Dear design office,

We sow leaf vegetables under contract and build our own field machines. We now want a driverless, hydrogen-powered sowing robot that straddles a raised bed and sows it in one pass. We plan to build 30 a year for our depots, at no more than €60,000 each in parts and labour.

Our beds are 1.2 m wide and 120 mm high, give or take 30 mm. The wheel paths are 1.5, 1.6 or 1.7 m apart, and change a few times a season. One wheel may drop 80 mm into a rut. We need 13 rows at 95 mm to suit our harvesters, pelleted seed of about 3 mm placed every 55 to 110 mm and 12 to 25 mm deep, and 20 kg of seed on board. For turning, everything must rise 100 mm clear of a bed of normal height.

The robot works in greenhouses and outdoors, in dust and splashing water: IP54, please. It must pass a door 2.4 m wide and 2.1 m high, fit a trailer bed 2.7 m long and weigh under 1,100 kg. Headlands are 3.7 m deep. There it must turn round, and also move sideways to the next bed. Ramps and slopes reach 15%.

Our filling points have 35 MPa nozzles to ISO 17268 (H35). We want 2.5 kW of continuous electric power at 48 V, and four hours at that output from one fill. It should sow at 0.5 m/s or more without a driver, and reach 5 km/h with an operator in control. People work nearby, so if it touches someone while driverless it must stop before the contact goes solid.

Our fitters repair machines where they stand, with hand tools and a trolley jack. A failed wheel drive shouldn't end the day's work.

Kind regards,
Field equipment manager

## Design

**Getting over the bed and through the door**

The 2.7 m trailer and the 3.7 m headland settle the layout. A seeder behind the rear axle would add its own 1.09 m to the length. Hung between axles 1,700 mm apart, it adds nothing. The machine is then 2,606 mm long over its bumpers, and turning about its middle it sweeps 2 × √(1,303² + 1,003²) = 3.29 m. The price is tightness: the seeder's sides end only 35 mm ahead of the rear tyres when level, and its rear roller reaches 10 mm further back.

I budget 800 kg, or 1,960 N on each wheel. With a grip of 0.8, one wheel can pull 1,570 N at the soil. The beams lie 850 mm up, so that pull twists them with 1.33 kN m. This case sizes the legs and beams more than the weight does.

Four rigid legs would leave one wheel hanging over a rut. Sprung legs would use up part of the seeder's travel over the bed. I hang the rear beam on a 30 mm pin along the machine and let it rock 4° each way. With the tyres 1.4 m apart that allows 1,400 × sin 4° = 98 mm between left and right. The front beam is fixed to the frame.

The wheel paths change only a few times a season, so powered slides would spend money on very little work. Tubes of 70 × 70 × 4 slide in tubes of 80 × 80 × 4. Screws clamp them into one corner through hard gibs, and a bolt indexes them every 50 mm. The tyre centres can stand 1.4 to 1.8 m apart. The wheel must be jacked clear first, because the slide locks under load. In the inner tube the twist gives 1.33 × 10⁶ / (2 × 66² × 4) = 38 MPa of shear. Four times that at the edge of an index hole is about 150 MPa, which S355 takes. The stop slot stays inboard of the clamps, where the twist doesn't reach.

**One leg, built four times**

Turning on the spot needs the wheels at about 45°, and moving sideways needs 90°. So all four legs steer 90° each way, and all four are driven.

Turning a standing tyre takes about 0.8 × 1,960 N × 0.067 m = 105 N m, if the friction acts 67 mm out on average. A 2.39 N m servo motor through 100:1 at 90% gives 215 N m. The kingpin runs in two taper roller bearings 84 mm apart. At the lower one the wheel's pull bends its 50 mm seat, bored to 33, with about 130 MPa before the keyway is counted. That calls for toughened 42CrMo4; fatigue at the keyway is still to be worked out.

For the drive I compare hub motors with motors in the top of the leg. Hub motors save a chain but sit low in wet soil, and a failed one takes the wheel with it. I put a 6 N m servo motor and a 25:1 right-angle reducer high up, with a duplex chain of 15 to 30 teeth down to the axle. That gives 6 × 25 × 2 × 0.92 = 276 N m. On a 15% slope, with 10% rolling resistance, 820 kg with the seed needs 2.0 kN, or 125 N m a wheel. At 60 rpm a 540 mm tyre does 6.1 km/h on hard ground. The gearmotor slides 16.5 mm to take up chain wear.

The axle's inner bearing lies 9 mm from the tyre's middle plane, so the wheel's weight hardly bends the axle. The steering neck sits in a folded shoe on the sliding tube. Two fitted dowels a side take the twist: 1.33 kN m / 100 mm / 2 = 6.7 kN each, or 133 MPa of shear where the dowel is bored for its extraction thread.

At 30 machines a year, castings and press tools would have only 120 legs to pay for them. The legs are therefore laser-cut S355 plate with folded covers, and machining is kept mainly for the parts that hold bearings. Every machined piece fits all four corners; of the parts we make, only the sheet covers and the welded leg plates and sliding beams are handed. The €60,000 drives this, as it does the hand-set track and the stock gearmotors and wheels.

**Thirteen rows on a bed that isn't flat**

A single swinging arm 456 mm long would tilt the seeder by about 30° over its travel. Parallel arms keep it level. I allow 150 kg for seeder and seed. At the top the ram needs 1,472 N × 451 / 125 = 5.3 kN, the lift's own arms and brackets add about 1 kN, and the self-locking cylinder gives 8 kN. The ram's pin runs in a 24 mm slot, so the lowered seeder follows the bed about 40 mm up and down with the ram still.

The front roller, 300 mm in diameter, drives a hexagon shaft through all 13 meters, so spacing follows the ground and needs no motor. With 12 cells and 19:15 teeth, seed drops every 942 / (12 × 19/15) = 62 mm. Other pairs of wheels fit the same chain and give 49, 79, 99 or 127 mm. Cells 4 mm wide and 2.5 deep take one pellet. The openers have notches for 10 to 30 mm.

Meter bodies and hoppers are needed 390 times a year and have chambers that would be slow to machine. These I mould: ASA for the body, for sunlight, and clear polycarbonate for the hopper, so the seed level shows.

**Gas, current and people**

The gas plant fills the tall rear housing; battery and drives fill the low front one. Fans draw outside air through a filter and push it out at the far end. Leaked gas rises to a vented mast at the top, and the relief pipe ends above the roof. In a greenhouse both let gas out indoors, so the ventilation needed there must be worked out before release. The stack gives 3 kW, about 53 A at 54 V behind its converter. All axes at peak want some 580 A, so a 48 V, 100 Ah battery rated at 600 A for 10 s covers the peaks.

Each motor has one hybrid cable, with free bows at the legs for steering and track. Two stop buttons and two bumper edges open the main contactor, and the brakes close.

**Putting it together and keeping it running**

The frame is welded and coated first. Sheets, gas plant and electrics follow, then the rear beam, the four finished legs, lift, bumpers, housings and seeder. Gas joints are leak-tested before the hood goes on. A vent panel and a service door give access to plugs and fuses. With the chain cover and motor box off, and the chain and its small sprocket removed, a drive gearmotor comes out inboard on four bolts.

**Against the brief**

- Door: met. 2,158 mm wide at the widest track and 2,370 with the wheels steered to 90°; 1,874 mm high on hard ground.
- Trailer and headland: met, at 2,606 mm and 3.29 m. Sideways travel: met, by steering to 90°.
- Mass: 800 kg is my budget. A tally of the pieces comes nearer 915 kg dry. Both are under 1,100 kg; to be weighed. The stresses here rise with it.
- Wheel paths: met. 80 mm rut: the wheels meet it, as the rocking beam follows it. At the 1.5 m path the tyres are set 1.4 m apart, because at 1.5 m a leg case in a rut would cut into the neighbouring bed's edge. So set, each case ends 38 mm short of that edge, and 24 mm are left beside the sown bed. In a rut the tilt takes about 240 × sin 3.3° = 14 mm of the 38, and the axle's cap, which stands 17 mm out from the case, still clears the edge by 7 mm. But a front wheel in a rut tilts the frame and seeder by about 3.3°, or 1,140 × 80 / 1,400 = 65 mm across the rows, so the sowing depth is missed. The seeder must be made able to roll on the bed before delivery, yet be held level when lifted, or the outer openers could lose 570 × sin 3.3° = 33 mm of their lift; the depth is then to be tested. Slope: met on torque; grip to be tested.
- Rows and depth range: met by geometry. Spacing: met in steps only, with 62, 79 and 99 mm inside the range asked for; the model has only the 62 mm sprockets. Single-seed placing: to be tested.
- Seed: 13 hoppers hold about 31 litres, or 20 kg at 0.65 kg/l. To be tested; lighter pellets need taller hoppers.
- Lift: met, about 113 mm over the bed at the deepest setting. Bed height: met, 40 mm each way.
- Nozzle: met, with an H35 receptacle.
- Power: not yet shown, even with a 3 kW stack. One of 2.5 kW would miss it by some 200 W, as the converter loses about 5% before the 48 V rail, and the stack's fans draw 80 W from that rail. A fifth more air takes the fans to about 80 × 1.2³ = 140 W, which leaves 3,000 × 0.95 − 140 = 2,710 W. That is 8% over on estimated losses, so converter and fans must be measured; if they take over 210 W more, the stack must grow. The stack has 250 × 460 × 340 mm in the tall housing, or 39 litres. That asks for 77 W a litre, and air-cooled stacks give 100 or more.
- Four hours: 35 l × 24 g/l × 33 kWh/kg × 0.45 is about 12.5 kWh, or 4.2 hours with the stack at its full 3 kW. To be tested; a shortfall calls for a larger cylinder.
- Speed: the drives meet it, with 0.6 m/s driverless and 6.1 km/h with an operator, whose remote control is still to be chosen.
- Contact: I estimate a stop in 61 mm, within 86 mm of bumper give; that is to be tested at both ends, also downhill on a wet 15% slope, where a longer stop would need more bumper travel. Pairs of plates under the frame carry the front bumper as far out as the rear one, so its face is 183 mm ahead of the tyres. Were it 172 mm further in, the tyres would stand only 11 mm behind it, and a leg could meet one before the robot has stopped. The sides have no contact edge, so driverless turning and sideways travel miss this target. So does straight travel towards anyone crouching below the bumper edges, which hang 882 mm up. Before any driverless release, safety laser scanners must watch all round, low down too, and stop it short of anyone; types that bear dust and splashing have to be found, with fields slim enough for the (3,700 − 3,290) / 2 = 205 mm that a turn in the headland leaves each side.
- IP54: intended for motors, drives, chain cases and low housing; to be tested once the chain covers' open corner seams and the low housing's foot are sealed. The tall housing misses it: its outlet slots are open, and the electrics behind them rely on their own sealed cases. Before delivery, slots and mast vents need hoods with filter mats that still pass leaked gas; the fans' loss has to be worked out.
- Repair: to be timed. A failed drive's brake holds its wheel until the chain is off. At 935 kg with seed, the other three then need 2.3 kN × 0.25 m / 3 = 192 N m each on a 15% slope, so torque lets work go on; control on three drives is to be set up and tested. Neck and shoe are reamed as a pair, so a damaged neck means changing the sliding beam too.
- Price: not costed; parts and labour must be added up before release. Plate work, the hand-set track, common legs and stock drives serve it.

Five changes called for above aren't in the model yet: it still has a seeder that can't roll on the bed, and it lacks the laser scanners, the hoods with filter mats, the sealing of chain covers and low housing, and the other seed sprockets.

Two gaps need watching. The tail's 35 mm to the rear tyres shrinks as the seeder floats. The leg cases hang 155 mm over the soil, only 35 mm above a neighbouring bed of normal height, so the 1.4 m setting matters at the 1.5 m path: with the tyres 1.5 m apart they would reach about 12 mm over its edge.

design.py (build123d, millimetres) builds the pieces and their assembly, and ends with product, the parts list, where each made piece names the folder of its shop programs. Its other words: bodies: what moves as one, the first standing still; joins: how the copies of a body hold; joints: a tree, each at 0 in the pose drawn; stops: copies that meet at the end of a range; loops: pins that close a linkage; couples: gears, screws, belts and cables; followers: pushed along until they touch; rolls: how it runs on the floor; springs: their two ends; cables: drawn only; order: each copy with the way it comes from, and how far; show: about six seconds of the product at work; along: threaded on before the wire is fixed; yearly: how many are made in a year; spec: the ratings, loads, sizes and flows of such a product; drives: what moves each axis; tools: tool points with their payload; tolerances: datums, sizes and fits that matter, by piece. Part 1 of 5:

FILE: design.py
"""Hydrogen sowing robot: a straddle carrier with four steered and driven legs, and a 13-row seeder on a parallel lift."""

import math
from collections import defaultdict

from build123d import *


# X runs along the bed, toward the front (the low housing); Y across it. Heights are taken from the soil, into which the lugs sink.
WHEELBASE, TRACK, TYRE_D, AXLE_Z = 1700, 1730, 540, 250
SINK = TYRE_D / 2 - AXLE_Z
TRACK_IN, TRACK_OUT = 150, 50  # travel of each sliding beam
STEER, ROCK = 90, 4  # degrees each way
PITCH = {3: 0.5, 4: 0.7, 5: 0.8, 6: 1, 8: 1.25, 10: 1.5, 12: 1.75, 16: 2, 20: 2.5}
CLEAR = {3: 3.4, 4: 4.5, 5: 5.5, 6: 6.6, 8: 9, 10: 11, 12: 13.5, 16: 16.5, 20: 21}  # holes for screws
CLINCH_HOLE = 8.7  # self-clinching nut M6
CENTRE_DEPTH = 4  # 60 degree centre holes in long shafts
CENTRE_D = 2 * CENTRE_DEPTH * math.tan(math.radians(30))

# Leg. From the wheel's centre: x toward the machine's end, y outboard, z up.
LEG_TOP, BOX_FLOOR, BOX_Y, CASE_Y, SEAM_Y = 508, 320, -175, 147, 85
LEG_OUTLINE = [(-190, LEG_TOP), (128, LEG_TOP), (192, 442), (192, BOX_FLOOR), (97, -55), (57, -95), (-57, -95), (-97, -55), (-190, 270)]
LEG_Y, LEG_T, COVER_T = 81, 8, 2  # inner face of the leg plate
RIB_L, RIB_H, RIB_T, RIB_FOOT_Z, RIBS = 460, 50, 5, -15, [(-92, 11.2), (92, 0)]  # x of each foot, and its lean; they end behind the gussets
GASKET_T, GASKET_GAP = 3, 2  # foam tape round the leg plate's edge, squeezed by the covers
CAP_D, CAP_H = 50, 17
LUG_W, LUG_H, LUG_T, LUG_HOLE = 30, 45, 8, 31
CASE_SCREWS, BOX_SCREWS = [(3, 285), (3, 40), (7, 40), (7, 240)], [(2, 415), (8, 458)]  # edge of the outline, height
GUSSET_X, GUSSET_T, GUSSET_BOLTS = (-166, 85), 20, (40, -92)  # gussets
TOP_T, TOP_SCREWS = 10, [(-145, 108), (85, 108)]
BOX_GLAND = (-45, 478)
CHAIN_PITCH, PINION_TEETH, WHEEL_TEETH, CHAIN_Y, CHAIN_ROWS = 15.875, 15, 30, 118, (-8.3, 8.3)  # ISO 606 10B-2, 74 links, greased
CHAIN_CENTRES, DRIVE_X = 406.5, -104  # 0.5 short of a taut new chain
DRIVE_Z = math.sqrt(CHAIN_CENTRES**2 - DRIVE_X**2)
TAKE_UP, DRIVE_SLOT_W, MOTOR_SEAT_T = 16.5, 60, 12  # the gearmotor slides up by so much, for 2.7% of chain wear
TENSION_T, TENSION_TAB, JACK_AT, JACK_LUG_T = 3, 59, (9, 11), 10  # the tab under the pinion, and its jack screw from the pinion and from the leg plate
REDUCER_Y = LEG_Y - MOTOR_SEAT_T
HOUSING_PCD, HOUSING_PILOT, BEARING_OD, SEAT_GRIP = 124, 100, 80, 0.02  # bearing seats M7
AXLE_BEARINGS, AXLE_BEARING_W = (-15, 64), 18  # 6208
HUB_END, SPROCKET_END, HUB_WASHER_T = -84, 133, 6  # the faces that the axle's two nuts clamp
AXLE_KEYS = [(12.5, -78, -33), (14, 82, 127)]  # floor and ends of the keyseats for hub and sprocket
STUD_PCD, HUB_FACE, HUB_PILOT, DISC_T = 114.3, -48, 72, 4
RIM_D, RIM_SEAT_D, RIM_W, TYRE_W, TYRE_Y, LUGS = 300, 260, 124, 152, -15, 12  # 21 x 6-10; it runs 20 clear of the leg plate

# Gearmotors: reducers with the 100-frame flange, servo motors of frames 80 and 110
REDUCER_PILOT, REDUCER_PCD, REDUCER_SHAFT, STEER_RATIO, DRIVE_RATIO = 90, 120, 32, 100, 25
STEER_REDUCER_L, BEVEL_Z, BEVEL_X = 130, 140, 80
OUTPUTS, KEY_START = {"Drive": (68, 45), "Steering": (90, 70)}, 14  # lengths of the output shaft and of its key
STEER_MOTOR = dict(frame=80, pilot=70, pcd=90, screw=5, length=160)
DRIVE_MOTOR = dict(frame=110, pilot=95, pcd=130, screw=8, length=192)

# Steering, from the wheel's centre
FLANGE_Z, FLANGE_D, FLANGE_T, FLANGE_PCD, KINGPIN_PILOT = LEG_TOP + TOP_T, 166, 10, 136, 60
NECK_Z, NECK_H, NECK_W, NECK_TAIL = 546, 140, 100, 66
KING_BEARINGS, KING_BEARING_W, KING_BORE_L = (10, 94), 20, 80  # 32010 X, over the neck's foot
NECK_BORE, CUP_SHOULDER, CUP_RELIEF = 66, 72, 4  # abutment Da and space Ca of the 32010 X, for its cage and a puller's claws
NECK_BOLTS = [(y, z) for y in (18, -50) for z in (39, 72)]
NECK_DOWELS, DOWEL_D, DOWEL_L, DOWEL_GRIP = [(23, 55.5), (-55, 55.5)], 10, 22, 0.02  # ISO 8735 m6, pressed into the neck and fitted H7 in the shoe, which are reamed together; they take the leg's moment
SHOE_T, SHOE_R, SHOE_Y, SHOE_PLAY = 5, 7.5, -79, 0.15  # the shoe is welded up on a gauge block; its bare cheeks stand so far off the neck
SHOE_X = NECK_W / 2 + SHOE_PLAY + SHOE_T
SHOE_CAP_T, SHOE_CAP_R = 8, 5  # the caps over and under the shoe, and their inside corners round the neck
HOOD_T = 1.5
HOOD_Z, HOOD_H, HOOD_EAVE, HOOD_X, HOOD_FRONT_X, HOOD_Y = 650, 350, 298, 105, 88, (-NECK_TAIL - HOOD_T, 48, 112)
BAND_Z, BAND_T, BAND_SCREW_X, HOOD_SCREW_Y = 668, 6, 30, -4

# Frame and beams
FRAME_TOP, RAIL_H, RAIL_W, RAIL_WALL, RAIL_Y, RAIL_ENDS = 1078, 90, 50, 3, 505, (-985, 885)
FRAME_UNDER, RAIL_IN = FRAME_TOP - RAIL_H, RAIL_Y - RAIL_W
CROSS_X = (-960, -740, 565, 790)
BEAM, BEAM_WALL, BEAM_HALF, SLIDER, SLIDER_L, BEAM_Z = 80, 4, 570, 70, 620, 850
BEAM_SHIFT = 0.9  # the clamp screws push the sliding beam into one corner of its tube
BEAM_TOP = BEAM_Z + BEAM_SHIFT + BEAM / 2
PAD_T, PAD_SCREWS, CLAMP_Y, SIDE_CLAMP_Y = 10, 17, 540, 520
STOP_Y = 245  # the stop screw; its slot stays inboard of the clamps, so the sliding beam is a closed tube where the wheel's pull twists it
GIB_WINDOW, GIB_R, GIB_T = (42, 50), 8.5, 5  # hard plates in windows of the cross beam, between the clamp screws and the sliding beam
KNEE_L, KNEE_H, KNEE_Y = 150, 90, 14  # behind each front post
RAIL_EAR_X, RAIL_EAR_W, RAIL_EAR_H, RAIL_EAR_T, RAIL_EAR_BOLT = 398, 70, 102, 6, (-14, 80)
INDEX_Y, TRACK_STEP = 470, 50  # a bolt that stands in one of a row of holes in the sliding beam
PIVOT_Z, PIVOT_D, PIVOT_BOSS_D, PIVOT_L, HANGER_T, CHEEK_T = BEAM_TOP + 25, 30, 50, 143, 10, 6  # rocking axle
ROCK_STOP_H = round(FRAME_UNDER - PIVOT_Z - RAIL_Y * math.tan(math.radians(ROCK)) + PIVOT_BOSS_D / 2, 1)
SKIRT_T, DECK_T = 3, 2
DECK_Z = FRAME_TOP + DECK_T
CARRIER_BOLTS, RAIL_BOLT_Z, CLIP_X = (-458, -340, -222), 1027, 273
REAR_SKIRT_BOLTS, FRONT_SKIRT_BOLTS = [(-613, 1006), (-613, 954)], [(840, 1058), (840, 1004)]
RAIL_BOLTS = [*((x, RAIL_BOLT_Z) for x in (*CARRIER_BOLTS, CLIP_X)), REAR_SKIRT_BOLTS[0], *FRONT_SKIRT_BOLTS]
SLEEVE_D = 15  # welded through the tubes, they take the bolts' squeeze
LAMP_Y, LAMP_Z = 330, 1045
GROMMET_D, FRONT_GROMMETS, REAR_GROMMETS = 50, [(x, s * y) for x, y in ((680, 425), (855, 425), (860, 290)) for s in (1, -1)], [(-130, 400), (-130, -400)]

# Bumpers
BUMPER_L, BUMPER_W, BUMPER_H, BUMPER_Z, EDGE_W, BUMPER_TRAVEL = 2000, 40, 60, 910, 73, 35
BUMPER_X = {1: 1190, -1: 1190}  # inner face of the front and the rear bar; both stand well clear of the tyres
BUMPER_ARM_T = 6  # plates that hold the front guides out from the frame
BUMPER_ROD_Y, BUMPER_ROD_Z, BUMPER_SPRING_L, BUMPER_GUIDE_L, BUMPER_BOLTS = 375, 959, 118, 120, (-890, -300, 300, 890)
BUMPER_TAB_T, MOUNT_D, MOUNT_H, MOUNT_SPIGOT, MOUNT_WASHER_T = 8, 36, 10, 24, 3  # rubber on both sides of each tab

# Housings; heights from the top of the frame
SKIN_T, HOUSING_SCREW_Z = 1.5, 30
TALL_Y, TALL_TOP_Y, TALL_H, TALL_EAVE, TALL_KNEE = 490, 385, 612, 552, 472
TALL_FACE_X, TALL_FOOT_X, TALL_KNEE_X, TALL_TOP_X = -58, -950, -833, -737
TALL_SCREWS = (-553, -405, -257, -115)
PANEL_SCREWS = [(s * y, z) for s in (1, -1) for y, z in ((340, 594), (113, 594), (473, 507), (392, 17), (105, 17))]
VENT_D, VENT_STEP, VENT_ROWS, VENT_Y, VENT_COLUMNS = 11, (23, 19), (90, 194, 298), 33, 17
CABLE_HOLE, CABLE_HOLE_R = (512, 570), 22  # in the vent panel, for the receiver's lead
MAST_X, MAST_H, RECEIVER_SCREWS = -185, 90, 35
FILLER, METER, DISPLAY, GAS_SENSOR = (-765, 419), (-762, 320), (-771, 128), (-768, 274)
FILLER_BORE, FILLER_SCREWS, FILLER_POST, FILLER_POST_Y = 60, (38, 34), 40, -385  # the receptacle stands on a post of the frame
METER_CUT, DISPLAY_CUT, BUTTONS = (38, 16), (68, 46), [(-803, 216), (-731, 216)]
LEAK_SENSOR, DRAIN = (-480, 0), (-905, -290)
LOW_BACK_X, LOW_SIDE_X, LOW_NOSE_X, LOW_CHEEK_X, LOW_TOP_X = 540, 890, 951, 850, 700
LOW_Y, LOW_NOSE_Y, LOW_TOP_Y = 508, 430, 465
LOW_CHEEK_Y = LOW_Y + (LOW_SIDE_X - LOW_CHEEK_X) * (LOW_Y - LOW_NOSE_Y) / (LOW_NOSE_X - LOW_SIDE_X)
LOW_H, LOW_NOSE_H = 442, 310
LOW_SLOPE = (LOW_H - LOW_NOSE_H) / (LOW_NOSE_X - LOW_TOP_X)
LOW_CHEEK_Z = (253, 302, LOW_NOSE_H + (LOW_NOSE_X - LOW_CHEEK_X) * LOW_SLOPE)
LOW_SCREWS, STOP_BUTTON_X, SONAR_Z, BEZEL_T = (600, 840), 648, (189, 218), 2
DOOR_Y, DOOR_Z, DOOR_LAP = 275, (262, 400), 22  # service opening in the low housing's back, level with the plugs and fuses
DOOR_SCREWS = [(k * (DOOR_Y + DOOR_LAP / 2), z) for k in (1, 0, -1) for z in (DOOR_Z[0] - DOOR_LAP / 2, DOOR_Z[1] + DOOR_LAP / 2)]
BACK_VENTS, NOSE_VENT, MAT = [(350, 130), (-350, 130)], (0, 150), (180, 150, 8)  # each has a filter mat behind it
HATCH_X, HATCH_Y, HATCH_Z, HATCH_SCREWS = 985, 160, (62, 322), [(s * 186, z) for s in (1, -1) for z in (148, 285)]
CAMERA_Z, BEACON_X, LIGHT_X, LIGHT_Y, LIGHT_FEET = 270, 640, 675, 312, 108
ROOF_GROMMETS = [(LIGHT_X - 50, s * (LIGHT_Y + LIGHT_FEET)) for s in (1, -1)]

# Under the housings
CYLINDER_X, CYLINDER_D, CYLINDER_RISE, SADDLE_Y, SADDLE_SCREWS, STRAP_SCREWS, STRAP_DROP = -680, 300, 170, 170, 110, 174, 14
VALVE_AT, RELIEF_PORT = 375, (14, 34)  # the valve along the cylinder's axis, and the floor of its relief port from there
RELIEF_D, RELIEF_WALL, RELIEF_R, RELIEF_RUN_Z, RELIEF_Y, RELIEF_PROUD = 10, 1, 30, 540, 200, 35  # its pipe ends over the roof, on the side away from the filler
FAN_Y, FAN_FRAME, FAN_BORE, FAN_DEPTH, FAN_SCREWS = 112, 216, 196, 45, (95, 95)
AIR_BOX_Y, AIR_BOX_Z, FILTER_RIM, FILTER_PLUG = 430, (58, 375), 7, 12
SHELF_X, SHELF_Y, SHELF_H, SHELF_FEET = 705, 245, 255, [(x, s * 260) for x in (-85, 35) for s in (1, -1)]
BOARD, BOARD_HOLES, BOARD_AT, STANDOFF_H = (140, 110), [(x, y * 50) for x in (65, 5, -65) for y in (1, -1)], (-50, 10), 10

BOARD_PLUGS = {**{(name, s): (x, s * 44) for name, x in (("lower sonar", -50), ("upper sonar", -28), ("light", -6), ("lamp", 16)) for s in (1, -1)},
               "supply": (42, 44), "bus": (42, -44), "beacon": (-58, 0), "relay": (58, 0)}
DRIVE_PLUGS = {"supply": -70, "bus": -25, "stop": 0, "steering": 25, "wheel": 70}

# Lift: (x, z) of its pivots
ARM_BASE, ARM_TIP, ARM_RISE, ARM_W = (475, 820), (25, 746), 176, 72
ARM_L = math.dist(ARM_BASE, ARM_TIP)
LIFT_T, CARRIER_Y, BUSH_FLANGE, SIDE_PLAY = 10, 285, 2, 0.5
LIFT_STEP = LIFT_T + BUSH_FLANGE + SIDE_PLAY  # from plate to plate
PIN_SEAT = 13  # reamed, for the pins' fitted seats
ARM_Y, LIFT_HANGER_Y = CARRIER_Y + LIFT_STEP, CARRIER_Y + 2 * LIFT_STEP
TORQUE_TUBE_D, TORQUE_TUBE_AT, LEVER_PIN, RAM_PIN, CLEVIS_Y, CLEVIS_T = 48, 75, (475, 952), (800, 945), 17, 8
RAM_PIN_L = 2 * CLEVIS_Y + CLEVIS_T + 1
RAM_LEAD, CLAMP_REACH = (274, 1003), 17  # y and z of the clamp that relieves the ram's lead, and from its bolt to the lead
HEAVE = 24  # slot in the levers; with the pin in its middle the seeder rides on the bed, 40 up and down
RAM_STROKE = (-41, 26)  # 145 up and 90 down at the seeder
RAM_TUBE_END, RAM_CLOSED = 254, 284  # from the rear eye; at its closed length the inner end switch stops the carrier under the rear deck
TIE_AT, PEAK, LINK_TOP, LINK_FOOT, HITCH = (-80, 860), (-107, 741), (27, 827), (108, 654), (200, 545)
ROD_X, ROD_Y, PAD_Z, FLOAT = -360, 265, 600, 3
SPRING_PLATE_T, SPRING_SEAT_T = 8, 10

# Seeder
SIDE_Y, SIDE_T, SEEDER_DECK_Z, SEEDER_DECK_X, LEDGE_Z, RAIL_TOP = 655, 6, 485, (-545, -275), 195, 330
TAIL_X = SEEDER_DECK_X[0]  # the sides' rear edge; like the press roller, it clears the rear tyres at the narrowest track and full float
WEAR_BLOCK_X, HAND_PIN_X, EAR_X, LEDGE_HOLES, SIDE_LIP_X = -330, -82, -280, 24, (TAIL_X + 3, -435)
SPRING_FOOT_Z = SEEDER_DECK_Z + SPRING_PLATE_T + SPRING_SEAT_T
ROLLER_D, ROLLER_T, ROLLER_L, ROLLER_Z, ROLLER_X, ROLLER_AXLE_D, ROLLER_AXLE_L = 300, 1.2, 1280, 270, {"drive": 335, "press": -405}, 25, 1400
SEED_PITCH, ROLLER_TEETH, SEED_TEETH, SEED_CENTRES, SEED_LEAN, SEED_CHAIN_Y = 9.525, 19, 15, 318.5, 5.4, -700  # ISO 606 06B-1, 84 links
# Change wheels of 21/13, 19/15, 17/17, 15/19 and 13/21 teeth fit the same chain and centres, and drop seed every 49, 62, 79, 99 and 127
SEED_X, SEED_Z = ROLLER_X["drive"] - SEED_CENTRES * math.cos(math.radians(SEED_LEAN)), ROLLER_Z + SEED_CENTRES * math.sin(math.radians(SEED_LEAN))
ROWS, ROW_PITCH, HEX = 13, 95, 14
ROW_Y = [(k - (ROWS - 1) / 2) * ROW_PITCH for k in range(ROWS)]
CELL_WHEEL_D, CELL_WHEEL_W, CELLS = 60, 24, 12
METER_FRONT, METER_TOP, METER_SCREW_Y, ROW_BAR_T, ROW_BAR_H, ROW_BAR_Z = 118, 35, 28, 15, 60, -35  # from the seed shaft
OPENER_BOLTS, OPENER_BOLT_Z, SHANK_W, SHANK_H, SHANK_DROP = (11, -11), 15, 48, 112, 74  # side by side, where a spanner reaches them from above
SOWING_DEPTH, DEPTHS = 25, (10, 15, 20, 25, 30)  # as drawn, and the notches of the scale
SHANK_T, STEADY_Y, STEADY_T, STEADY_D, DECK_BEAM_X = 8, 2.5 * ROW_PITCH, 6, 25, -445
METER_WALL, METER_PLATE, METER_WING, METER_SEAT, DRAFT, CHAMBER_DRAFT = 3, 4, (70, 72), 45, 1, 0.6
CHUTE_FALL, CHUTE_L, CHUTE_UNDER = 40, 128, 27  # the floor that the seed rolls down
RIM_X, RIM_Y, CATCH_H = (-182.2, 108.2), 44.2, 10  # the hopper's rim, and the ribs at its ends that the lid hooks under
HOPPER_H, HOPPER_WALL, HOPPER_SCREW_X, SPOUT_X, SPOUT_Y = 152, 2.5, -37, (-10, 9), 9.5
GATE_W, GATE_T, GATE_L, GATE_TRAVEL, GATE_WINDOW_X = 24, 1, 81, 22, -53.5  # shuts the spout, to stop a row or to lift its hopper off full
SEAT_PILOT, SEAT_PCD, GUARD_R, GUARD_DEPTH, GUARD_BOLT = 62, 76, 50, 54, 215
TOP_BAR, LEVEL_BAR, SCRAPER_X, SCRAPER_Y, DECK_POST = (320, 453), (510, 220), -318, 520, (-490, 520)
SCRAPER_LIP, SCRAPER_T, SCRAPER_ARM_T, SCRAPER_ARM_Z, SCRAPER_SPRING_L = (ROLLER_X["press"] - 124, 356), 2, 5, 442, 46  # the arms pass under the deck beam

X, Y, Z = Vector(1, 0, 0), Vector(0, 1, 0), Vector(0, 0, 1)
CUT = Mode.SUBTRACT


# ---------------------------------------------------------------- features
def ring(pcd, count, start=0):
    """Points on a bolt circle."""
    return [(pcd / 2 * math.cos(a), pcd / 2 * math.sin(a)) for a in (math.radians(start + 360 * k / count) for k in range(count))]


def outline(points, r=0):
    """A face through corners (x, y) or (x, y, radius); r rounds the others."""
    corners, ends = [Vector(*p[:2]) for p in points], []
    for k, p in enumerate(corners):
        radius = points[k][2] if len(points[k]) > 2 else r
        a, b = (corners[k - 1] - p).normalized(), (corners[(k + 1) % len(corners)] - p).normalized()
        half = math.acos(max(-1, min(1, a.dot(b)))) / 2
        back = radius / math.tan(half)
        ends.append((p + a * back, p + (a + b).normalized() * (radius / math.sin(half) - radius) if radius else None, p + b * back))
    edges = [Edge.make_three_point_arc(*e) for e in ends if e[1] is not None]
    edges += [Edge.make_line(a[2], b[0]) for a, b in zip(ends, ends[1:] + ends[:1]) if (a[2] - b[0]).length > 1e-6]
    face = Face(Wire(edges))
    return face if face.normal_at().Z > 0 else -face


def inset(corners, normal, backs):
    """The corners of a flat polygon whose edges are each set back by so much."""
    ways = [(b - a).normalized() for a, b in zip(corners, corners[1:] + corners[:1])]
    turns = [ways[k - 1].cross(ways[k]).dot(normal) for k in range(len(ways))]
    return [p + (ways[k] * backs[k - 1] - ways[k - 1] * backs[k]) / turns[k] for k, p in enumerate(corners)]


def holes(d, points):
    """Round holes in the sketch."""
    with Locations(*points):
        Circle(d / 2, mode=CUT)


def block(xs, ys, zs, r=0, mode=Mode.ADD):
    """A box between the limits given, its upright edges rounded."""
    extrude(Plane.XY.offset(zs[0]) * outline([(xs[0], ys[0]), (xs[1], ys[0]), (xs[1], ys[1]), (xs[0], ys[1])], r), zs[1] - zs[0], dir=Z, mode=mode)


def pins(d, points, way, length, mode=Mode.ADD):
    """Cylinders that start at the points and run along way."""
    add([Solid.make_cylinder(d / 2, length, Plane(Vector(p), z_dir=way)) for p in points], mode=mode)


def drill(d, points, way, depth):
    pins(d, points, way, depth, CUT)


def tap(d, points, way, depth):
    """Blind tapped holes: the thread, and the core hole under it."""
    drill(d, points, way, depth)
    drill(round(d - PITCH[d] + 0.01, 1), points, way, depth + 2 * PITCH[d])


def section(profile):
    """The half section of a round piece about Z, through (diameter, z) or (diameter, z, radius)."""
    return Plane.XZ * outline([(p[0] / 2, *p[1:]) for p in profile])


def keyseat(w, floor, z0, z1):
    """A round-ended keyseat on the +x side of a shaft along Z."""
    extrude(Plane.YZ.offset(floor) * outline([(-w / 2, z0), (w / 2, z0), (w / 2, z1), (-w / 2, z1)], w / 2), 10, dir=X, mode=CUT)


def tube(w, h, wall, length):
    """Rectangular tube along X, about its middle."""
    with BuildPart() as part:
        with BuildSketch(Plane.YZ):
            RectangleRounded(w, h, 2 * wall)
            RectangleRounded(w - 2 * wall, h - 2 * wall, wall, mode=CUT)
        extrude(amount=length / 2, both=True)
    return part.part


def fold(skin, picks, t, inside, r=None):
    """Folded sheet. skin: flat panels by name, as corners on the outer side. picks: those of this piece, each bent from the first before it that it meets.
    Every other edge between two panels is an open corner seam. inside: a point on the metal's side of the first pick. r: the inner radius."""
    r, skin = r or t, {name: [Vector(p) for p in corners] for name, corners in skin.items()}
    edges = lambda name: list(zip(skin[name], skin[name][1:] + skin[name][:1]))
    normal = lambda name: sum((a.cross(b) for a, b in edges(name)), Vector()).normalized()
    beside = lambda name, a, b: next((other for other in skin if other != name and ((a, b) in edges(other) or (b, a) in edges(other))), None)
    if normal(picks[0]).dot(Vector(inside) - skin[picks[0]][0]) > 0:
        skin[picks[0]].reverse()
    for name in (wound := [picks[0]]):
        for a, b in edges(name):
            if (other := beside(name, a, b)) not in (None, *wound):
                wound.append(other)
                if (a, b) in edges(other):
                    skin[other].reverse()
    parent = {name: next(p for p in picks[:k] if p in [beside(name, *e) for e in edges(name)]) for k, name in enumerate(picks) if k}
    solids, lips = [], {}
    for name in picks:
        n, backs, meets = normal(name), [], []
        for a, b in edges(name):
            other = beside(name, a, b)
            free, bent = other is None, (name, other) in parent.items() or (other, name) in parent.items()
            convex = not free and normal(other).dot(n.cross(b - a)) < 0
            slope = 0 if free else math.tan(math.radians(n.get_angle(normal(other))) / 2)
            backs.append(0 if free else (r + t * convex) * slope if bent else t * convex * slope + (0.15 if other in picks else 0.02))
            meets.append((other, convex, bent))
        flat = inset(skin[name], n, backs)
        solids.append(Solid.extrude(Face(Wire.make_polygon(flat)), -n * t))
        for k, (other, convex, _) in enumerate(meets):  # a relief where two bends meet
            a, b = flat[k], flat[(k + 1) % len(flat)]
            relief = (b - a).normalized() * 0.75 * t
            lips[name, other] = a + relief * meets[k - 1][2], b - relief * meets[(k + 1) % len(flat)][2], convex
    for name, other in parent.items():
        (a, b, convex), (d, c, _) = lips[other, name], lips[name, other]
        n, way = normal(other), (b - a).normalized()
        a, b = a + way * max(0, (c - a).dot(way)), b + way * min(0, (d - b).dot(way))
        axis = Axis(a - n * (r + t) if convex else a + n * r, n.cross(normal(name)))
        solids.append(Solid.revolve(Face(Wire.make_polygon([a, b, b - n * t, a - n * t])), n.get_angle(normal(name)), axis))
    return solids[0].fuse(*solids[1:], tol=1e-4).clean()


def strip(path, plane, span, t, inside, r=None):
    """A strip folded along a path in the plane, between the two offsets of span. inside: a point of the plane on the metal's side of the first leg."""
    skin = {k: [plane.from_local_coords((*p, s)) for p, s in ((a, span[0]), (b, span[0]), (b, span[1]), (a, span[1]))] for k, (a, b) in enumerate(zip(path, path[1:]))}
    return fold(skin, list(skin), t, plane.from_local_coords((*inside, 0)), r)


def both_sides(**panels):
    """Panels on the +y side, and their mirror images."""
    return {f"{name}{'+' if s > 0 else '-'}": [(x, s * y, z) for x, y, z in corners] for name, corners in panels.items() for s in (1, -1)}


def across(*corners):
    """The panel between a row of corners on the +y side and its mirror image."""
    return [*corners, *((x, -y, z) for x, y, z in reversed(corners))]


def mirrored(piece):
    with BuildPart() as part:
        add(piece)
        mirror(about=Plane.XZ, mode=Mode.REPLACE)
    return part.part


# ---------------------------------------------------------------- standard parts
def make_bolt(d, length):
    """ISO 4017."""
    flats, head = {6: (10, 4), 8: (13, 5.3), 10: (16, 6.4), 12: (18, 7.5), 16: (24, 10)}[d]
    with BuildPart() as part:
        with BuildSketch():
            RegularPolygon(flats / 2, 6, major_radius=False)
        extrude(amount=head)
        pins(d, [(0, 0, 0)], -Z, length)
    return part.part


def make_screw(d, length, head, height, key):
    """Socket cap, button and pan head screws."""
    with BuildPart() as part:
        revolve(section([(0, -length), (d, -length), (d, 0), (head, 0), (head, height, height * (0.1 if height >= d else 0.75)), (0, height)]), Axis.Z)
        with BuildSketch(Plane.XY.offset(height)):
            RegularPolygon(key / 2, 6, major_radius=False)
        extrude(amount=-height / 2, mode=CUT)
    return part.part


def make_nut(d, flats, height, collar=0):
    """Hexagon nut; with a collar, ISO 7040."""
    with BuildPart() as part:
        with BuildSketch():
            RegularPolygon(flats / 2, 6, major_radius=False)
        extrude(amount=height)
        if collar:
            pins(0.94 * flats, [(0, 0, height)], Z, collar)
        drill(d, [(0, 0, 0)], Z, height + collar)
    return part.part


def make_ring(bore, outside, width, z=0):
    """Washers, and coil springs at their fitted length."""
    with BuildPart() as part:
        with BuildSketch(Plane.XY.offset(z)):
            Circle(outside / 2)
            if bore:
                Circle(bore / 2, mode=CUT)
        extrude(amount=width)
    return part.part


def make_clinch_nut():
    with BuildPart() as part:
        revolve(section([(6, -0.9), (CLINCH_HOLE, -0.9), (CLINCH_HOLE, 0), (11, 0), (11, 4), (6, 4)]), Axis.Z)
    return part.part


def make_inner_ring(bore, low, high, width):
    """A bearing's inner ring, low and high across at its two faces."""
    with BuildPart() as part:
        revolve(section([(bore + 1.6, 0), (low, 0), (high, width), (bore + 1.6, width), (bore, width - 0.8), (bore, 0.8)]), Axis.Z)
    return part.part


def make_outer_ring(outside, low, high, width):
    """A bearing's outer ring with its rolling elements and shields."""
    with BuildPart() as part:
        revolve(section([(low + 0.3, 0.5), (outside - 9, 0.5), (outside - 9, 0), (outside - 1.6, 0), (outside, 0.8), (outside, width - 0.8), (outside - 1.6, width),
                         (outside - 7, width), (outside - 7, width - 0.5), (high + 0.3, width - 0.5)]), Axis.Z)
    return part.part


def make_lip_seal(shaft):
    """DIN 3760 A, 8 wide. Lip and jacket are drawn as fitted, without their interference"""
    with BuildPart() as part:
        revolve(section([(shaft + 3, 0), (BEARING_OD, 0), (BEARING_OD, 8), (BEARING_OD - 5, 8), (BEARING_OD - 5, 2.5), (shaft + 6, 2.5), (shaft + 5, 7), (shaft, 7), (shaft, 5)]), Axis.Z)
    return part.part


def make_locknut(d, outside, width):
    """DIN 981."""
    with BuildPart() as part:
        revolve(section([(d, 0), (outside - 9, 0), (outside, 2.5), (outside, width), (d, width)]), Axis.Z)
        with PolarLocations(outside / 2, 4):
            Box(5, 6, 3 * width, mode=CUT)
    return part.part


def make_key(length):
    """DIN 6885 A 10 x 8: it lies along Z on x = 0. Its seat is P9, drawn at the nominal size"""
    with BuildPart() as part:
        with BuildSketch(Plane.YZ):
            SlotOverall(length, 10, rotation=90)
        extrude(amount=8)
    return part.part


def make_dowel():
    """ISO 8735: it points down from z = 0, and is drawn out by its thread."""
    with BuildPart() as part:
        revolve(section([(0, -DOWEL_L), (DOWEL_D - 1, -DOWEL_L), (DOWEL_D, 1.6 - DOWEL_L), (DOWEL_D, 0), (6, 0), (6, -10), (0, -10)]), Axis.Z)
    return part.part


def pitch_radius(pitch, teeth):
    return pitch / 2 / math.sin(math.pi / teeth)


def make_sprocket(pitch, teeth, hub, reach, bore, keyway=0, screw=None, front=0, rows=(0,)):
    """ISO 606 sprocket: a row of teeth about each z of rows, the hub from -reach to front; screw: (size, z) of a set screw on the +x side."""
    r, roller, half = pitch_radius(pitch, teeth), 0.325 * pitch, 0.28 * pitch
    with BuildPart() as part:
        with BuildSketch(*(Plane.XY.offset(z) for z in rows)):
            Circle(r + 0.27 * pitch)
            with PolarLocations(r, teeth):
                add(outline([(-1.35 * roller, 0, roller), (1.6 * roller, 2.9 * roller), (1.6 * roller, -2.9 * roller)]).moved(Pos(-0.05 * roller, 0)) & outline([(-pitch, -0.46 * pitch), (pitch, -0.46 * pitch), (pitch, 0.46 * pitch), (-pitch, 0.46 * pitch)]), mode=CUT)
        extrude(amount=half, both=True)
        revolve(section([(0, -reach), (hub[0], -reach), (hub[0], 3 - reach), (hub[1], 3 - reach), (hub[1], front), (0, front)]), Axis.Z)
        with BuildSketch():
            Circle(bore / 2) if bore > HEX + 1 else RegularPolygon(bore / 2, 6, major_radius=False, rotation=30)
        extrude(amount=reach, both=True, mode=CUT)
        if keyway:
            block((0, keyway), (-5, 5), (-reach, reach), mode=CUT)
        if screw:
            drill(screw[0], [(0, 0, screw[1])], X, hub[1])
    return part.part


def make_chain(pitch, first, second, centres, rows=(0,)):
    """Roller chain round a sprocket at the origin and one on +x. Rollers in mesh are left out."""
    r1, r2 = pitch_radius(pitch, first), pitch_radius(pitch, second)
    lean, depth, inner, outer = math.asin((r1 - r2) / centres), 0.44 * pitch, 0.28 * pitch + 0.15, 0.53 * pitch
    run, links = centres * math.cos(lean), round(centres * math.cos(lean) / pitch)

    def loop(out):
        a, b = [Vector(x + (r + out) * math.sin(lean), (r + out) * math.cos(lean)) for x, r in ((0, r1), (centres, r2))]
        c, d = Vector(b.X, -b.Y), Vector(a.X, -a.Y)
        return Wire([Edge.make_line(a, b), Edge.make_three_point_arc(b, (centres + r2 + out, 0), c), Edge.make_line(c, d), Edge.make_three_point_arc(d, (-r1 - out, 0), a)])

    with BuildPart() as part:
        for z, s in ((z, s) for z in rows for s in (1, -1)):
            extrude(Plane.XY.offset(z + s * inner) * Face(loop(depth), [loop(-depth)]), outer - inner, dir=s * Z)
        rollers = [(r1 * math.sin(lean) + f * math.cos(lean), s * (r1 * math.cos(lean) - f * math.sin(lean)), rows[0] - outer - 1) for s in (1, -1) for f in (run * k / links for k in range(3, links - 1))]
        pins(0.64 * pitch, rollers, Z, rows[-1] - rows[0] + 2 * outer + 2)
    return part.part


def make_grease_nipple():
    with BuildPart() as part:
        with BuildSketch():
            RegularPolygon(3.5, 6, major_radius=False)
        extrude(amount=3)
        revolve(section([(0, -6), (6, -6), (6, 3), (4.5, 5.5), (6.5, 7.5), (4, 10), (0, 10)]), Axis.Z)
    return part.part


def make_gland():
    """Cable gland M20."""
    with BuildPart() as part:
        with BuildSketch():
            RegularPolygon(13, 6, major_radius=False)
        extrude(amount=5)
        revolve(section([(0, -8), (20, -8), (20, 8), (27, 8), (27, 28, 4), (0, 28)]), Axis.Z)
        drill(14.2, [(0, 0, -8)], Z, 36)
    return part.part


def make_grommet(d, t):
    """For a hole d in sheet t, which lies on z = 0."""
    with BuildPart() as part:
        revolve(section([(d - 5, -2), (d, -2), (d + 3, -0.5), (d + 3, 0), (d, 0), (d, t), (d + 6, t), (d + 6, t + 2), (d - 5, t + 2)]), Axis.Z)
    return part.part


def make_cap(bore, depth, wall):
    """A rubber cap for a pipe that ends on z = 0."""
    with BuildPart() as part:
        revolve(section([(bore, -depth), (bore + 2 * wall, -depth), (bore + 2 * wall, wall, wall), (0, wall), (0, 0), (bore, 0)]), Axis.Z)
    return part.part


# ---------------------------------------------------------------- leg
def leg_edge(k, z):
    """The point at height z on edge k of the leg's outline, and the edge's outward normal."""
    (x0, z0), (x1, z1) = LEG_OUTLINE[k], LEG_OUTLINE[(k + 1) % len(LEG_OUTLINE)]
    return Vector(x0 + (x1 - x0) * (z - z0) / (z1 - z0), 0, z), Vector(z0 - z1, 0, x1 - x0).normalized()


def leg_face(grown=0):
    """The leg plate's outline, or one that is larger all round."""
    corners = inset([Vector(p) for p in LEG_OUTLINE], -Z, [COVER_T + GASKET_GAP - grown] * len(LEG_OUTLINE))
    return outline([(p.X, p.Y) for p in corners], 5 + grown)


def make_case_gasket():
    with BuildPart() as part:
        extrude(Plane.XZ * Face(leg_face(GASKET_T).outer_wire(), [leg_face().outer_wire()]), LEG_T / 2, both=True)
    return part.part


def make_leg_plate():
    with BuildPart() as part:
        with BuildSketch(Plane.XZ):
            add(leg_face())
            holes(HOUSING_PILOT, [(0, 0)])
            holes(CLEAR[10], ring(HOUSING_PCD, 6))
            for width, points in ((DRIVE_SLOT_W, [(0, 0)]), (CLEAR[8], ring(REDUCER_PCD, 4, 45))):
                with Locations(*((DRIVE_X + x, DRIVE_Z + TAKE_UP / 2 + z) for x, z in points)):
                    SlotCenterToCenter(TAKE_UP, width, rotation=90, mode=CUT)
        extrude(amount=LEG_T / 2, both=True)
    return part.part


def make_leg_rib():
    """It stands on the leg plate along +x, beside the chain."""
    return plate((0, 0), [(0, 0), (RIB_L, 0), (RIB_L, 20, 5), (RIB_L - 50, RIB_H, 10), (250, RIB_H), (0, 22, 5)], RIB_T)


def make_gusset():
    """Carries the top plate; its origin is the corner between the two plates."""
    with BuildPart() as part:
        with BuildSketch(Plane.XZ):
            add(outline([(0, 0), (-187, 0), (-187, -38, 8), (-75, -38, 30), (-14, -125, 8), (0, -125)]))
        extrude(amount=GUSSET_T / 2, both=True)
        tap(10, [(y - LEG_Y, 0, 0) for y in GUSSET_BOLTS], -Z, 18)
    return part.part


def make_cover_lug():
    with BuildPart() as part:
        with BuildSketch(Plane.XZ):
            add(outline([(-LUG_W / 2, 0), (LUG_W / 2, 0), (LUG_W / 2, LUG_H, 8), (-LUG_W / 2, LUG_H, 8)]))
            holes(8, [(0, LUG_HOLE)])
        extrude(amount=LUG_T / 2, both=True)
    return part.part


def make_top_plate():
    with BuildPart() as part:
        with BuildSketch(Plane.XZ):
            add(outline([(-186, 121), (108, 121), (108, -116), (-186, -116)], 10))
            holes(KINGPIN_PILOT, [(0, 0)])
            holes(10, ring(FLANGE_PCD, 6, 30))
            holes(CLEAR[10], [(x, y) for x in GUSSET_X for y in GUSSET_BOLTS])
            holes(CLEAR[6], TOP_SCREWS)
        extrude(amount=TOP_T / 2, both=True)
    return part.part


def walls(corners, y0, y1):
    """Panels that stand on the edges of an outline in x and z."""
    return {k: [(a[0], y0, a[1]), (b[0], y0, b[1]), (b[0], y1, b[1]), (a[0], y1, a[1])] for k, (a, b) in enumerate(zip(corners, corners[1:] + corners[:1]))}


def make_chain_cover():
    skin = {"face": [(x, CASE_Y, z) for x, z in LEG_OUTLINE], **walls(LEG_OUTLINE, SEAM_Y, CASE_Y)}
    with BuildPart() as part:
        add(fold(skin, list(skin), COVER_T, (0, 0, 0)))
        drill(CAP_D - 8, [(0, CASE_Y, 0), (DRIVE_X, CASE_Y, DRIVE_Z + TAKE_UP)], -Y, COVER_T)
        drill(CLINCH_HOLE, [(x, y, LEG_TOP) for x, y in TOP_SCREWS], -Z, COVER_T)
        for point, out in (leg_edge(*s) for s in CASE_SCREWS):
            drill(CLEAR[8], [point + out + Y * (LEG_Y + LEG_T + LUG_HOLE)], -out, 2 * COVER_T)
    return part.part


def make_chain_cover_mirrored():
    return mirrored(make_chain_cover())


def make_shaft_cap():
    with BuildPart() as part:
        revolve(section([(CAP_D - 6, 0), (CAP_D, 0), (CAP_D, CAP_H - 2), (CAP_D - 4, CAP_H), (0, CAP_H), (0, CAP_H - 4), (CAP_D - 6, CAP_H - 4)]), Axis.Z)
    return part.part


def box_skin():
    corners = [*LEG_OUTLINE[:4], (LEG_OUTLINE[0][0], BOX_FLOOR)]
    return {"end": [(x, BOX_Y, z) for x, z in corners], **walls(corners, BOX_Y, SEAM_Y - 0.5)}


def make_motor_hood():
    with BuildPart() as part:
        add(fold(box_skin(), [0, 1, 2, 4], COVER_T, (0, 0, 400)))
        block((GUSSET_X[0] - 11, GUSSET_X[1] + 11), (-112, 100), (LEG_TOP - 3, LEG_TOP + 1), 2, CUT)
        for point, out in (leg_edge(*s) for s in BOX_SCREWS):
            drill(CLEAR[8], [point + Y * (LEG_Y - LUG_HOLE)], -out, COVER_T)
    return part.part


def make_motor_hood_mirrored():
    return mirrored(make_motor_hood())


def make_motor_pan():
    with BuildPart() as part:
        add(fold(box_skin(), ["end", 3], COVER_T, (0, 0, 400)))
        block((-200, 200), (LEG_Y - 0.5, 100), (BOX_FLOOR - 1, BOX_FLOOR + 3), mode=CUT)
        drill(20.4, [(BOX_GLAND[0], BOX_Y, BOX_GLAND[1])], Y, COVER_T)
    return part.part


def make_motor_pan_mirrored():
    return mirrored(make_motor_pan())


def make_axle_housing():
    a, b, d, end = AXLE_BEARINGS[0] + AXLE_BEARING_W, AXLE_BEARINGS[1], BEARING_OD - SEAT_GRIP, LEG_Y + LEG_T - 1
    with BuildPart() as part:
        revolve(section([(d + 2, -26), (96, -26), (98, -25), (98, LEG_Y - 12), (144, LEG_Y - 12), (146, LEG_Y - 11), (146, LEG_Y), (HOUSING_PILOT - 0.3, LEG_Y), (HOUSING_PILOT - 0.3, end - 1),
                         (HOUSING_PILOT - 2.3, end), (d + 2, end), (d, end - 1), (d, b), (73, b), (73, a), (d, a), (d, -25)]), Axis.Z)
        drill(10, [(x, y, LEG_Y) for x, y in ring(HOUSING_PCD, 6)], -Z, 12)
    return part.part


def make_axle():
    """Hub seat, seal land, bearing seats k5, sprocket seat; threads M20 and M35 x 1.5."""
    tip, end = HUB_END - HUB_WASHER_T - 27, SPROCKET_END + 12
    with BuildPart() as part:
        revolve(section([(0, tip), (17, tip), (20, tip + 1.5), (20, HUB_END + 4), (33, HUB_END + 4), (34.94, HUB_END + 5), (34.94, -31), (50, -31), (50, -16), (48, AXLE_BEARINGS[0]),
                         (40.01, AXLE_BEARINGS[0]), (40.01, 80), (37.95, 81), (37.95, SPROCKET_END - 5), (35, SPROCKET_END - 4), (35, end - 1), (33, end), (CENTRE_D, end), (0, end - CENTRE_DEPTH)]), Axis.Z)
        for seat in AXLE_KEYS:
            keyseat(10, *seat)
    return part.part


def make_bearing_spacer():
    return make_ring(40.5, 48, AXLE_BEARINGS[1] - AXLE_BEARINGS[0] - AXLE_BEARING_W)


def make_wheel_hub():
    f, e = HUB_FACE, HUB_END
    with BuildPart() as part:
        revolve(section([(37, e), (HUB_PILOT - 8, e), (HUB_PILOT - 0.4, e + 4), (HUB_PILOT - 0.4, f), (146, f), (148, f + 1), (148, f + 13), (146, f + 14), (60, f + 14), (60, -31), (37, -31), (35, -32), (35, e + 1)]), Axis.Z)
        block((0, 20.8), (-5, 5), (e, -31), mode=CUT)
        drill(12, [(x, y, f) for x, y in ring(STUD_PCD, 5)], Z, 14)
    return part.part


def make_hub_washer():
    return make_ring(CLEAR[20], 56, HUB_WASHER_T)


def make_motor_seat():
    """It takes the reducer's pilot, and slides with it on the leg plate."""
    with BuildPart() as part:
        with BuildSketch():
            RectangleRounded(102, 110, 6)
            holes(REDUCER_PILOT + 0.3, [(0, 0)])
            holes(CLEAR[8], ring(REDUCER_PCD, 4, 45))
        extrude(amount=MOTOR_SEAT_T)
    return part.part


def make_tension_plate():
    """Under the heads of the gearmotor's bolts, it covers the slots; the jack screw bears on its tab, which lies toward +x."""
    h = TENSION_TAB - 2 * TENSION_T
    with BuildPart() as part:
        add(strip([(0, 0), (TENSION_TAB, 0), (TENSION_TAB, 22)], Plane.XZ, (-17, 17), TENSION_T, (10, 1)))
        block((-h, h), (-h, h), (0, TENSION_T), 8)
        drill(DRIVE_SLOT_W, [(0, 0, 0)], Z, TENSION_T)
        drill(CLEAR[8], [(*p, 0) for p in ring(REDUCER_PCD, 4, 45)], Z, TENSION_T)
    return part.part


def make_jack_lug():
    """Its origin is the jack screw, at the lug's underside; the leg plate lies toward -x."""
    with BuildPart() as part:
        block((-JACK_AT[1], 10), (-10, 10), (0, JACK_LUG_T))
        drill(8, [(0, 0, 0)], Z, JACK_LUG_T)
    return part.part


def make_rim():
    w, s, f = RIM_W / 2, RIM_SEAT_D, HUB_FACE - TYRE_Y
    half = [(s - 22, 8), (s - 6, 20), (s - 6, w + 4, 5), (RIM_D, w + 4), (RIM_D, w), (s, w), (s, 18), (s - 16, 6)]
    with BuildPart() as part:
        revolve(section([*half, *((p[0], -p[1], *p[2:]) for p in reversed(half))]), Axis.Z)
        revolve(section([(HUB_PILOT, f), (156, f), (180, f - 5), (204, f - 5), (s - 4, f + 12), (s - 4, f + 7), (205, f - 9), (179, f - 9), (155, f - DISC_T), (HUB_PILOT, f - DISC_T)]), Axis.Z)
        drill(CLEAR[12], [(x, y, f) for x, y in ring(STUD_PCD, 5)], -Z, DISC_T)
        with BuildSketch(Plane.XY.offset(f + 14)):
            with PolarLocations(114, 4, 45):
                Ellipse(7, 40)
        extrude(amount=-24, mode=CUT)
    return part.part


def make_tyre():
    """Carcass and two rows of chevron lugs, which point along -y where they pass +x."""
    w, r = TYRE_W / 2, TYRE_D / 2
    half = [(RIM_SEAT_D, RIM_W / 2 - 12), (RIM_SEAT_D, RIM_W / 2), (RIM_D + 2, RIM_W / 2), (360, w - 3, 25), (446, w - 4, 30), (488, w - 22, 30)]
    inner = [(456, w - 26, 20), (360, w - 15, 15), (RIM_D, RIM_W / 2 - 12)]
    flip = lambda points: [(p[0], -p[1], *p[2:]) for p in reversed(points)]
    bar = [(-6, -7, 242, r), (4, 21, 239, r), (10.5, 52, 231, r - 3), (13, w, 212, r - 9)]  # angle, across, root and crest
    rib = lambda a, z, root, crest: Wire.make_polygon([(Rot(0, 0, a) * Pos(x, y, z)).position for x, y in ((root, -17), (crest, -11), (crest, 11), (root, 17))])
    lug = Solid.make_loft([rib(*row) for row in bar], ruled=True)
    other = lug.mirror(Plane.XY).rotate(Axis.Z, 180 / LUGS)
    with BuildPart() as part:
        revolve(section([*half, (504, 0, 120), *flip(half), *flip(inner), (466, 0), *inner]), Axis.Z)
        add([one.rotate(Axis.Z, 360 * k / LUGS) for k in range(LUGS) for one in (lug, other)], clean=False)
    return part.part


# ---------------------------------------------------------------- gearmotors: the output leaves the flange along +z
def reducer_front(flange, length):
    block((-50, 50), (-50, 50), (-flange, 0), 6)
    revolve(section([(0, 10), (REDUCER_PILOT - 2, 10), (REDUCER_PILOT - 0.04, 9), (REDUCER_PILOT - 0.04, 0), (98, 0), (98, -length), (0, -length)]), Axis.Z)


def motor_seat(plane, motor):
    """Pilot, room for the input and tapped holes, in the face that takes the motor."""
    drill(motor["pilot"], [plane.origin], -plane.z_dir, 4)
    drill(30.4, [plane.origin], -plane.z_dir, 59)
    drill(motor["screw"], [plane.from_local_coords(p) for p in ring(motor["pcd"], 4, 45)], -plane.z_dir, 16)


def make_steering_reducer():
    with BuildPart() as part:
        reducer_front(10, STEER_REDUCER_L - 26)
        block((-40, 40), (-40, 40), (-STEER_REDUCER_L, 26 - STEER_REDUCER_L), 12)
        drill(70.4, [(0, 0, 5)], -Z, 79)
        drill(40.4, [(0, 0, 10)], -Z, 6)
        drill(CLEAR[8], [(x, y, 0) for x, y in ring(REDUCER_PCD, 4, 45)], -Z, 10)
        motor_seat(Plane((0, 0, -STEER_REDUCER_L), X, -Z), STEER_MOTOR)
    return part.part


def make_drive_reducer():
    """Planetary stage and bevel head; the motor lies along +x."""
    with BuildPart() as part:
        reducer_front(14, BEVEL_Z - 50)
        block((-50, 52), (-50, 50), (-BEVEL_Z - 52, 52 - BEVEL_Z), 8)
        extrude(Plane.YZ.offset(52) * outline([(-55, -BEVEL_Z - 55), (55, -BEVEL_Z - 55), (55, 55 - BEVEL_Z), (-55, 55 - BEVEL_Z)], 8), BEVEL_X - 52, dir=X)
        drill(70.4, [(0, 0, 5)], -Z, 79)
        drill(40.4, [(0, 0, 10)], -Z, 6)
        drill(47.4, [(0, 0, -70)], -Z, BEVEL_Z - 54)
        drill(8, [(x, y, 0) for x, y in ring(REDUCER_PCD, 4, 45)], -Z, 14)
        motor_seat(Plane((BEVEL_X, 0, -BEVEL_Z), Z, X), DRIVE_MOTOR)
    return part.part


def make_reducer_output(kind):
    """Planet carrier and keyed shaft."""
    (end, key), tail = OUTPUTS[kind], [(47, -73.5), (47, -BEVEL_Z - 15), (0, -BEVEL_Z - 15)] if kind == "Drive" else [(0, -73.5)]
    with BuildPart() as part:
        revolve(section([(0, end), (REDUCER_SHAFT - 2, end), (REDUCER_SHAFT - 0.02, end - 1), (REDUCER_SHAFT - 0.02, 12), (40, 12), (40, 4.5), (70, 4.5), (70, -73.5), *tail]), Axis.Z)
        keyseat(10, 11, KEY_START, KEY_START + key)
    return part.part


def make_reducer_input():
    """The sun gear's keyed hub; z = 0 is the motor's flange."""
    with BuildPart() as part:
        revolve(section([(19, 5), (30, 5), (30, 56), (0, 56), (0, 35), (19, 35)]), Axis.Z)
        block((0, 12.3), (-3, 3), (5, 35), mode=CUT)
    return part.part


def make_motor(frame, pilot, pcd, screw, length):
    """Flange, stator, brake and encoder cap, with its plug on the +x side."""
    h, corners = frame / 2, ring(pcd, 4, 45)
    with BuildPart() as part:
        block((-h, h), (-h, h), (32 - length, 0), 9)
        for x, y in corners:
            block(*(sorted((v - math.copysign(screw + 1, v), 2 * v)) for v in (x, y)), (-length, -10), 3, CUT)
        revolve(section([(0, 3), (pilot - 0.04, 3), (pilot - 0.04, 0), (66, 0), (66, -length, 4), (0, -length)]), Axis.Z)
        block((h - 1, h + 24), (-14, 14), (40 - length, 70 - length), 3)
        drill(CLEAR[screw], [(x, y, 0) for x, y in corners], -Z, 10)
        drill(19.4, [(0, 0, 3)], -Z, length - 3)
        drill(frame / 2 + 1, [(0, 0, -18)], -Z, length - 88)
        drill(frame * 0.7 + 1, [(0, 0, 60 - length)], -Z, 9)
    return part.part

def make_rotor(frame, length, **_):
    """Keyed shaft, magnets and brake disc."""
    with BuildPart() as part:
        revolve(section([(0, 35), (19, 35), (19, -18.5), (frame / 2, -18.5), (frame / 2, 70.5 - length), (19, 70.5 - length), (19, 59.5 - length), (frame * 0.7, 59.5 - length),
                         (frame * 0.7, 51.5 - length), (19, 51.5 - length), (19, 7 - length), (0, 7 - length)]), Axis.Z)
        block((0, 12), (-3, 3), (8, 33))
    return part.part


# ---------------------------------------------------------------- steering
def make_kingpin():
    """Pilot, flange, seal land, bearing seats m5 and thread M50 x 1.5; z = 0 is the flange's underside."""
    seat, top = NECK_Z - FLANGE_Z + KING_BEARINGS[0], NECK_Z - FLANGE_Z + NECK_H - 13
    with BuildPart() as part:
        revolve(section([(REDUCER_SHAFT + 1, -6), (KINGPIN_PILOT - 2.3, -6), (KINGPIN_PILOT - 0.3, -5), (KINGPIN_PILOT - 0.3, 0), (FLANGE_D, 0), (FLANGE_D, FLANGE_T - 1), (FLANGE_D - 2, FLANGE_T),
                         (72, FLANGE_T), (60, FLANGE_T + 6), (60, seat - 1), (58, seat), (50.02, seat), (50.02, top - 17), (50, top - 16), (50, top - 1), (48, top),
                         (REDUCER_SHAFT + 2, top), (REDUCER_SHAFT, top - 1), (REDUCER_SHAFT, top - KING_BORE_L), (REDUCER_SHAFT + 1, top - KING_BORE_L)]), Axis.Z)
        block((0, 19.3), (-5, 5), (-6, top), mode=CUT)
        drill(CLEAR[10], [(x, y, 0) for x, y in ring(FLANGE_PCD, 6)], Z, FLANGE_T)
    return part.part


def make_steering_neck():
    h, low, high, d = NECK_W / 2, KING_BEARINGS[0] + KING_BEARING_W, KING_BEARINGS[1], BEARING_OD - SEAT_GRIP
    waist = [(CUP_SHOULDER, low), (CUP_SHOULDER, low + CUP_RELIEF), (NECK_BORE, low + CUP_RELIEF), (NECK_BORE, high - CUP_RELIEF), (CUP_SHOULDER, high - CUP_RELIEF), (CUP_SHOULDER, high)]
    with BuildPart() as part:
        block((-h, h), (-NECK_TAIL, h), (0, NECK_H), 3)
        revolve(section([(0, 0), (d + 1, 0), (d, 0.5), (d, low), *waist, (d, high), (d, NECK_H - 11), (REDUCER_PILOT, NECK_H - 11), (REDUCER_PILOT, NECK_H - 0.5),
                         (REDUCER_PILOT + 1, NECK_H), (0, NECK_H)]), Axis.Z, mode=CUT)
        tap(8, [(x, y, NECK_H) for x, y in ring(REDUCER_PCD, 4, 45)], -Z, 13)
        for s in (1, -1):
            tap(10, [(s * h, y, z) for y, z in NECK_BOLTS], -s * X, 13.5)
            drill(DOWEL_D - DOWEL_GRIP, [(s * h, y, z) for y, z in NECK_DOWELS], -s * X, DOWEL_L - SHOE_T + 0.5)
        tap(6, [(s * BAND_SCREW_X, h, BAND_Z - NECK_Z - 8) for s in (1, -1)], -Y, 9)
        tap(6, [(0, -NECK_TAIL, BAND_Z - NECK_Z)], Y, 11)
    return part.part


def make_beam_shoe():
    """The channel that holds the neck on the end of the sliding beam; its origin is on the steering axis, at the beam's height."""
    h = SHOE_X
    with BuildPart() as part:
        add(strip([(-h, 38), (-h, SHOE_Y), (h, SHOE_Y), (h, 38)], Plane.XY, (-SLIDER / 2, SLIDER / 2), SHOE_T, (0, 0), SHOE_R))
        for d, points in ((CLEAR[10], NECK_BOLTS), (DOWEL_D, NECK_DOWELS)):
            drill(d, [(-h, y, AXLE_Z + NECK_Z + z - BEAM_Z) for y, z in points], X, 2 * h)
    return part.part


def make_shoe_cap():
    """Welded over and under the shoe, it leads the cheeks' moment into the beam."""
    h, t = NECK_W / 2 + 0.5, -NECK_TAIL - 2
    half = [(h, t, SHOE_CAP_R), (h, -36), (h + 8, -36), (h + 8, SHOE_Y - 3, 5), (26, SHOE_Y - 55, 5)]
    with BuildPart() as part:
        extrude(outline([*half, *((-p[0], *p[1:]) for p in reversed(half))]), SHOE_CAP_T / 2, both=True)
    return part.part
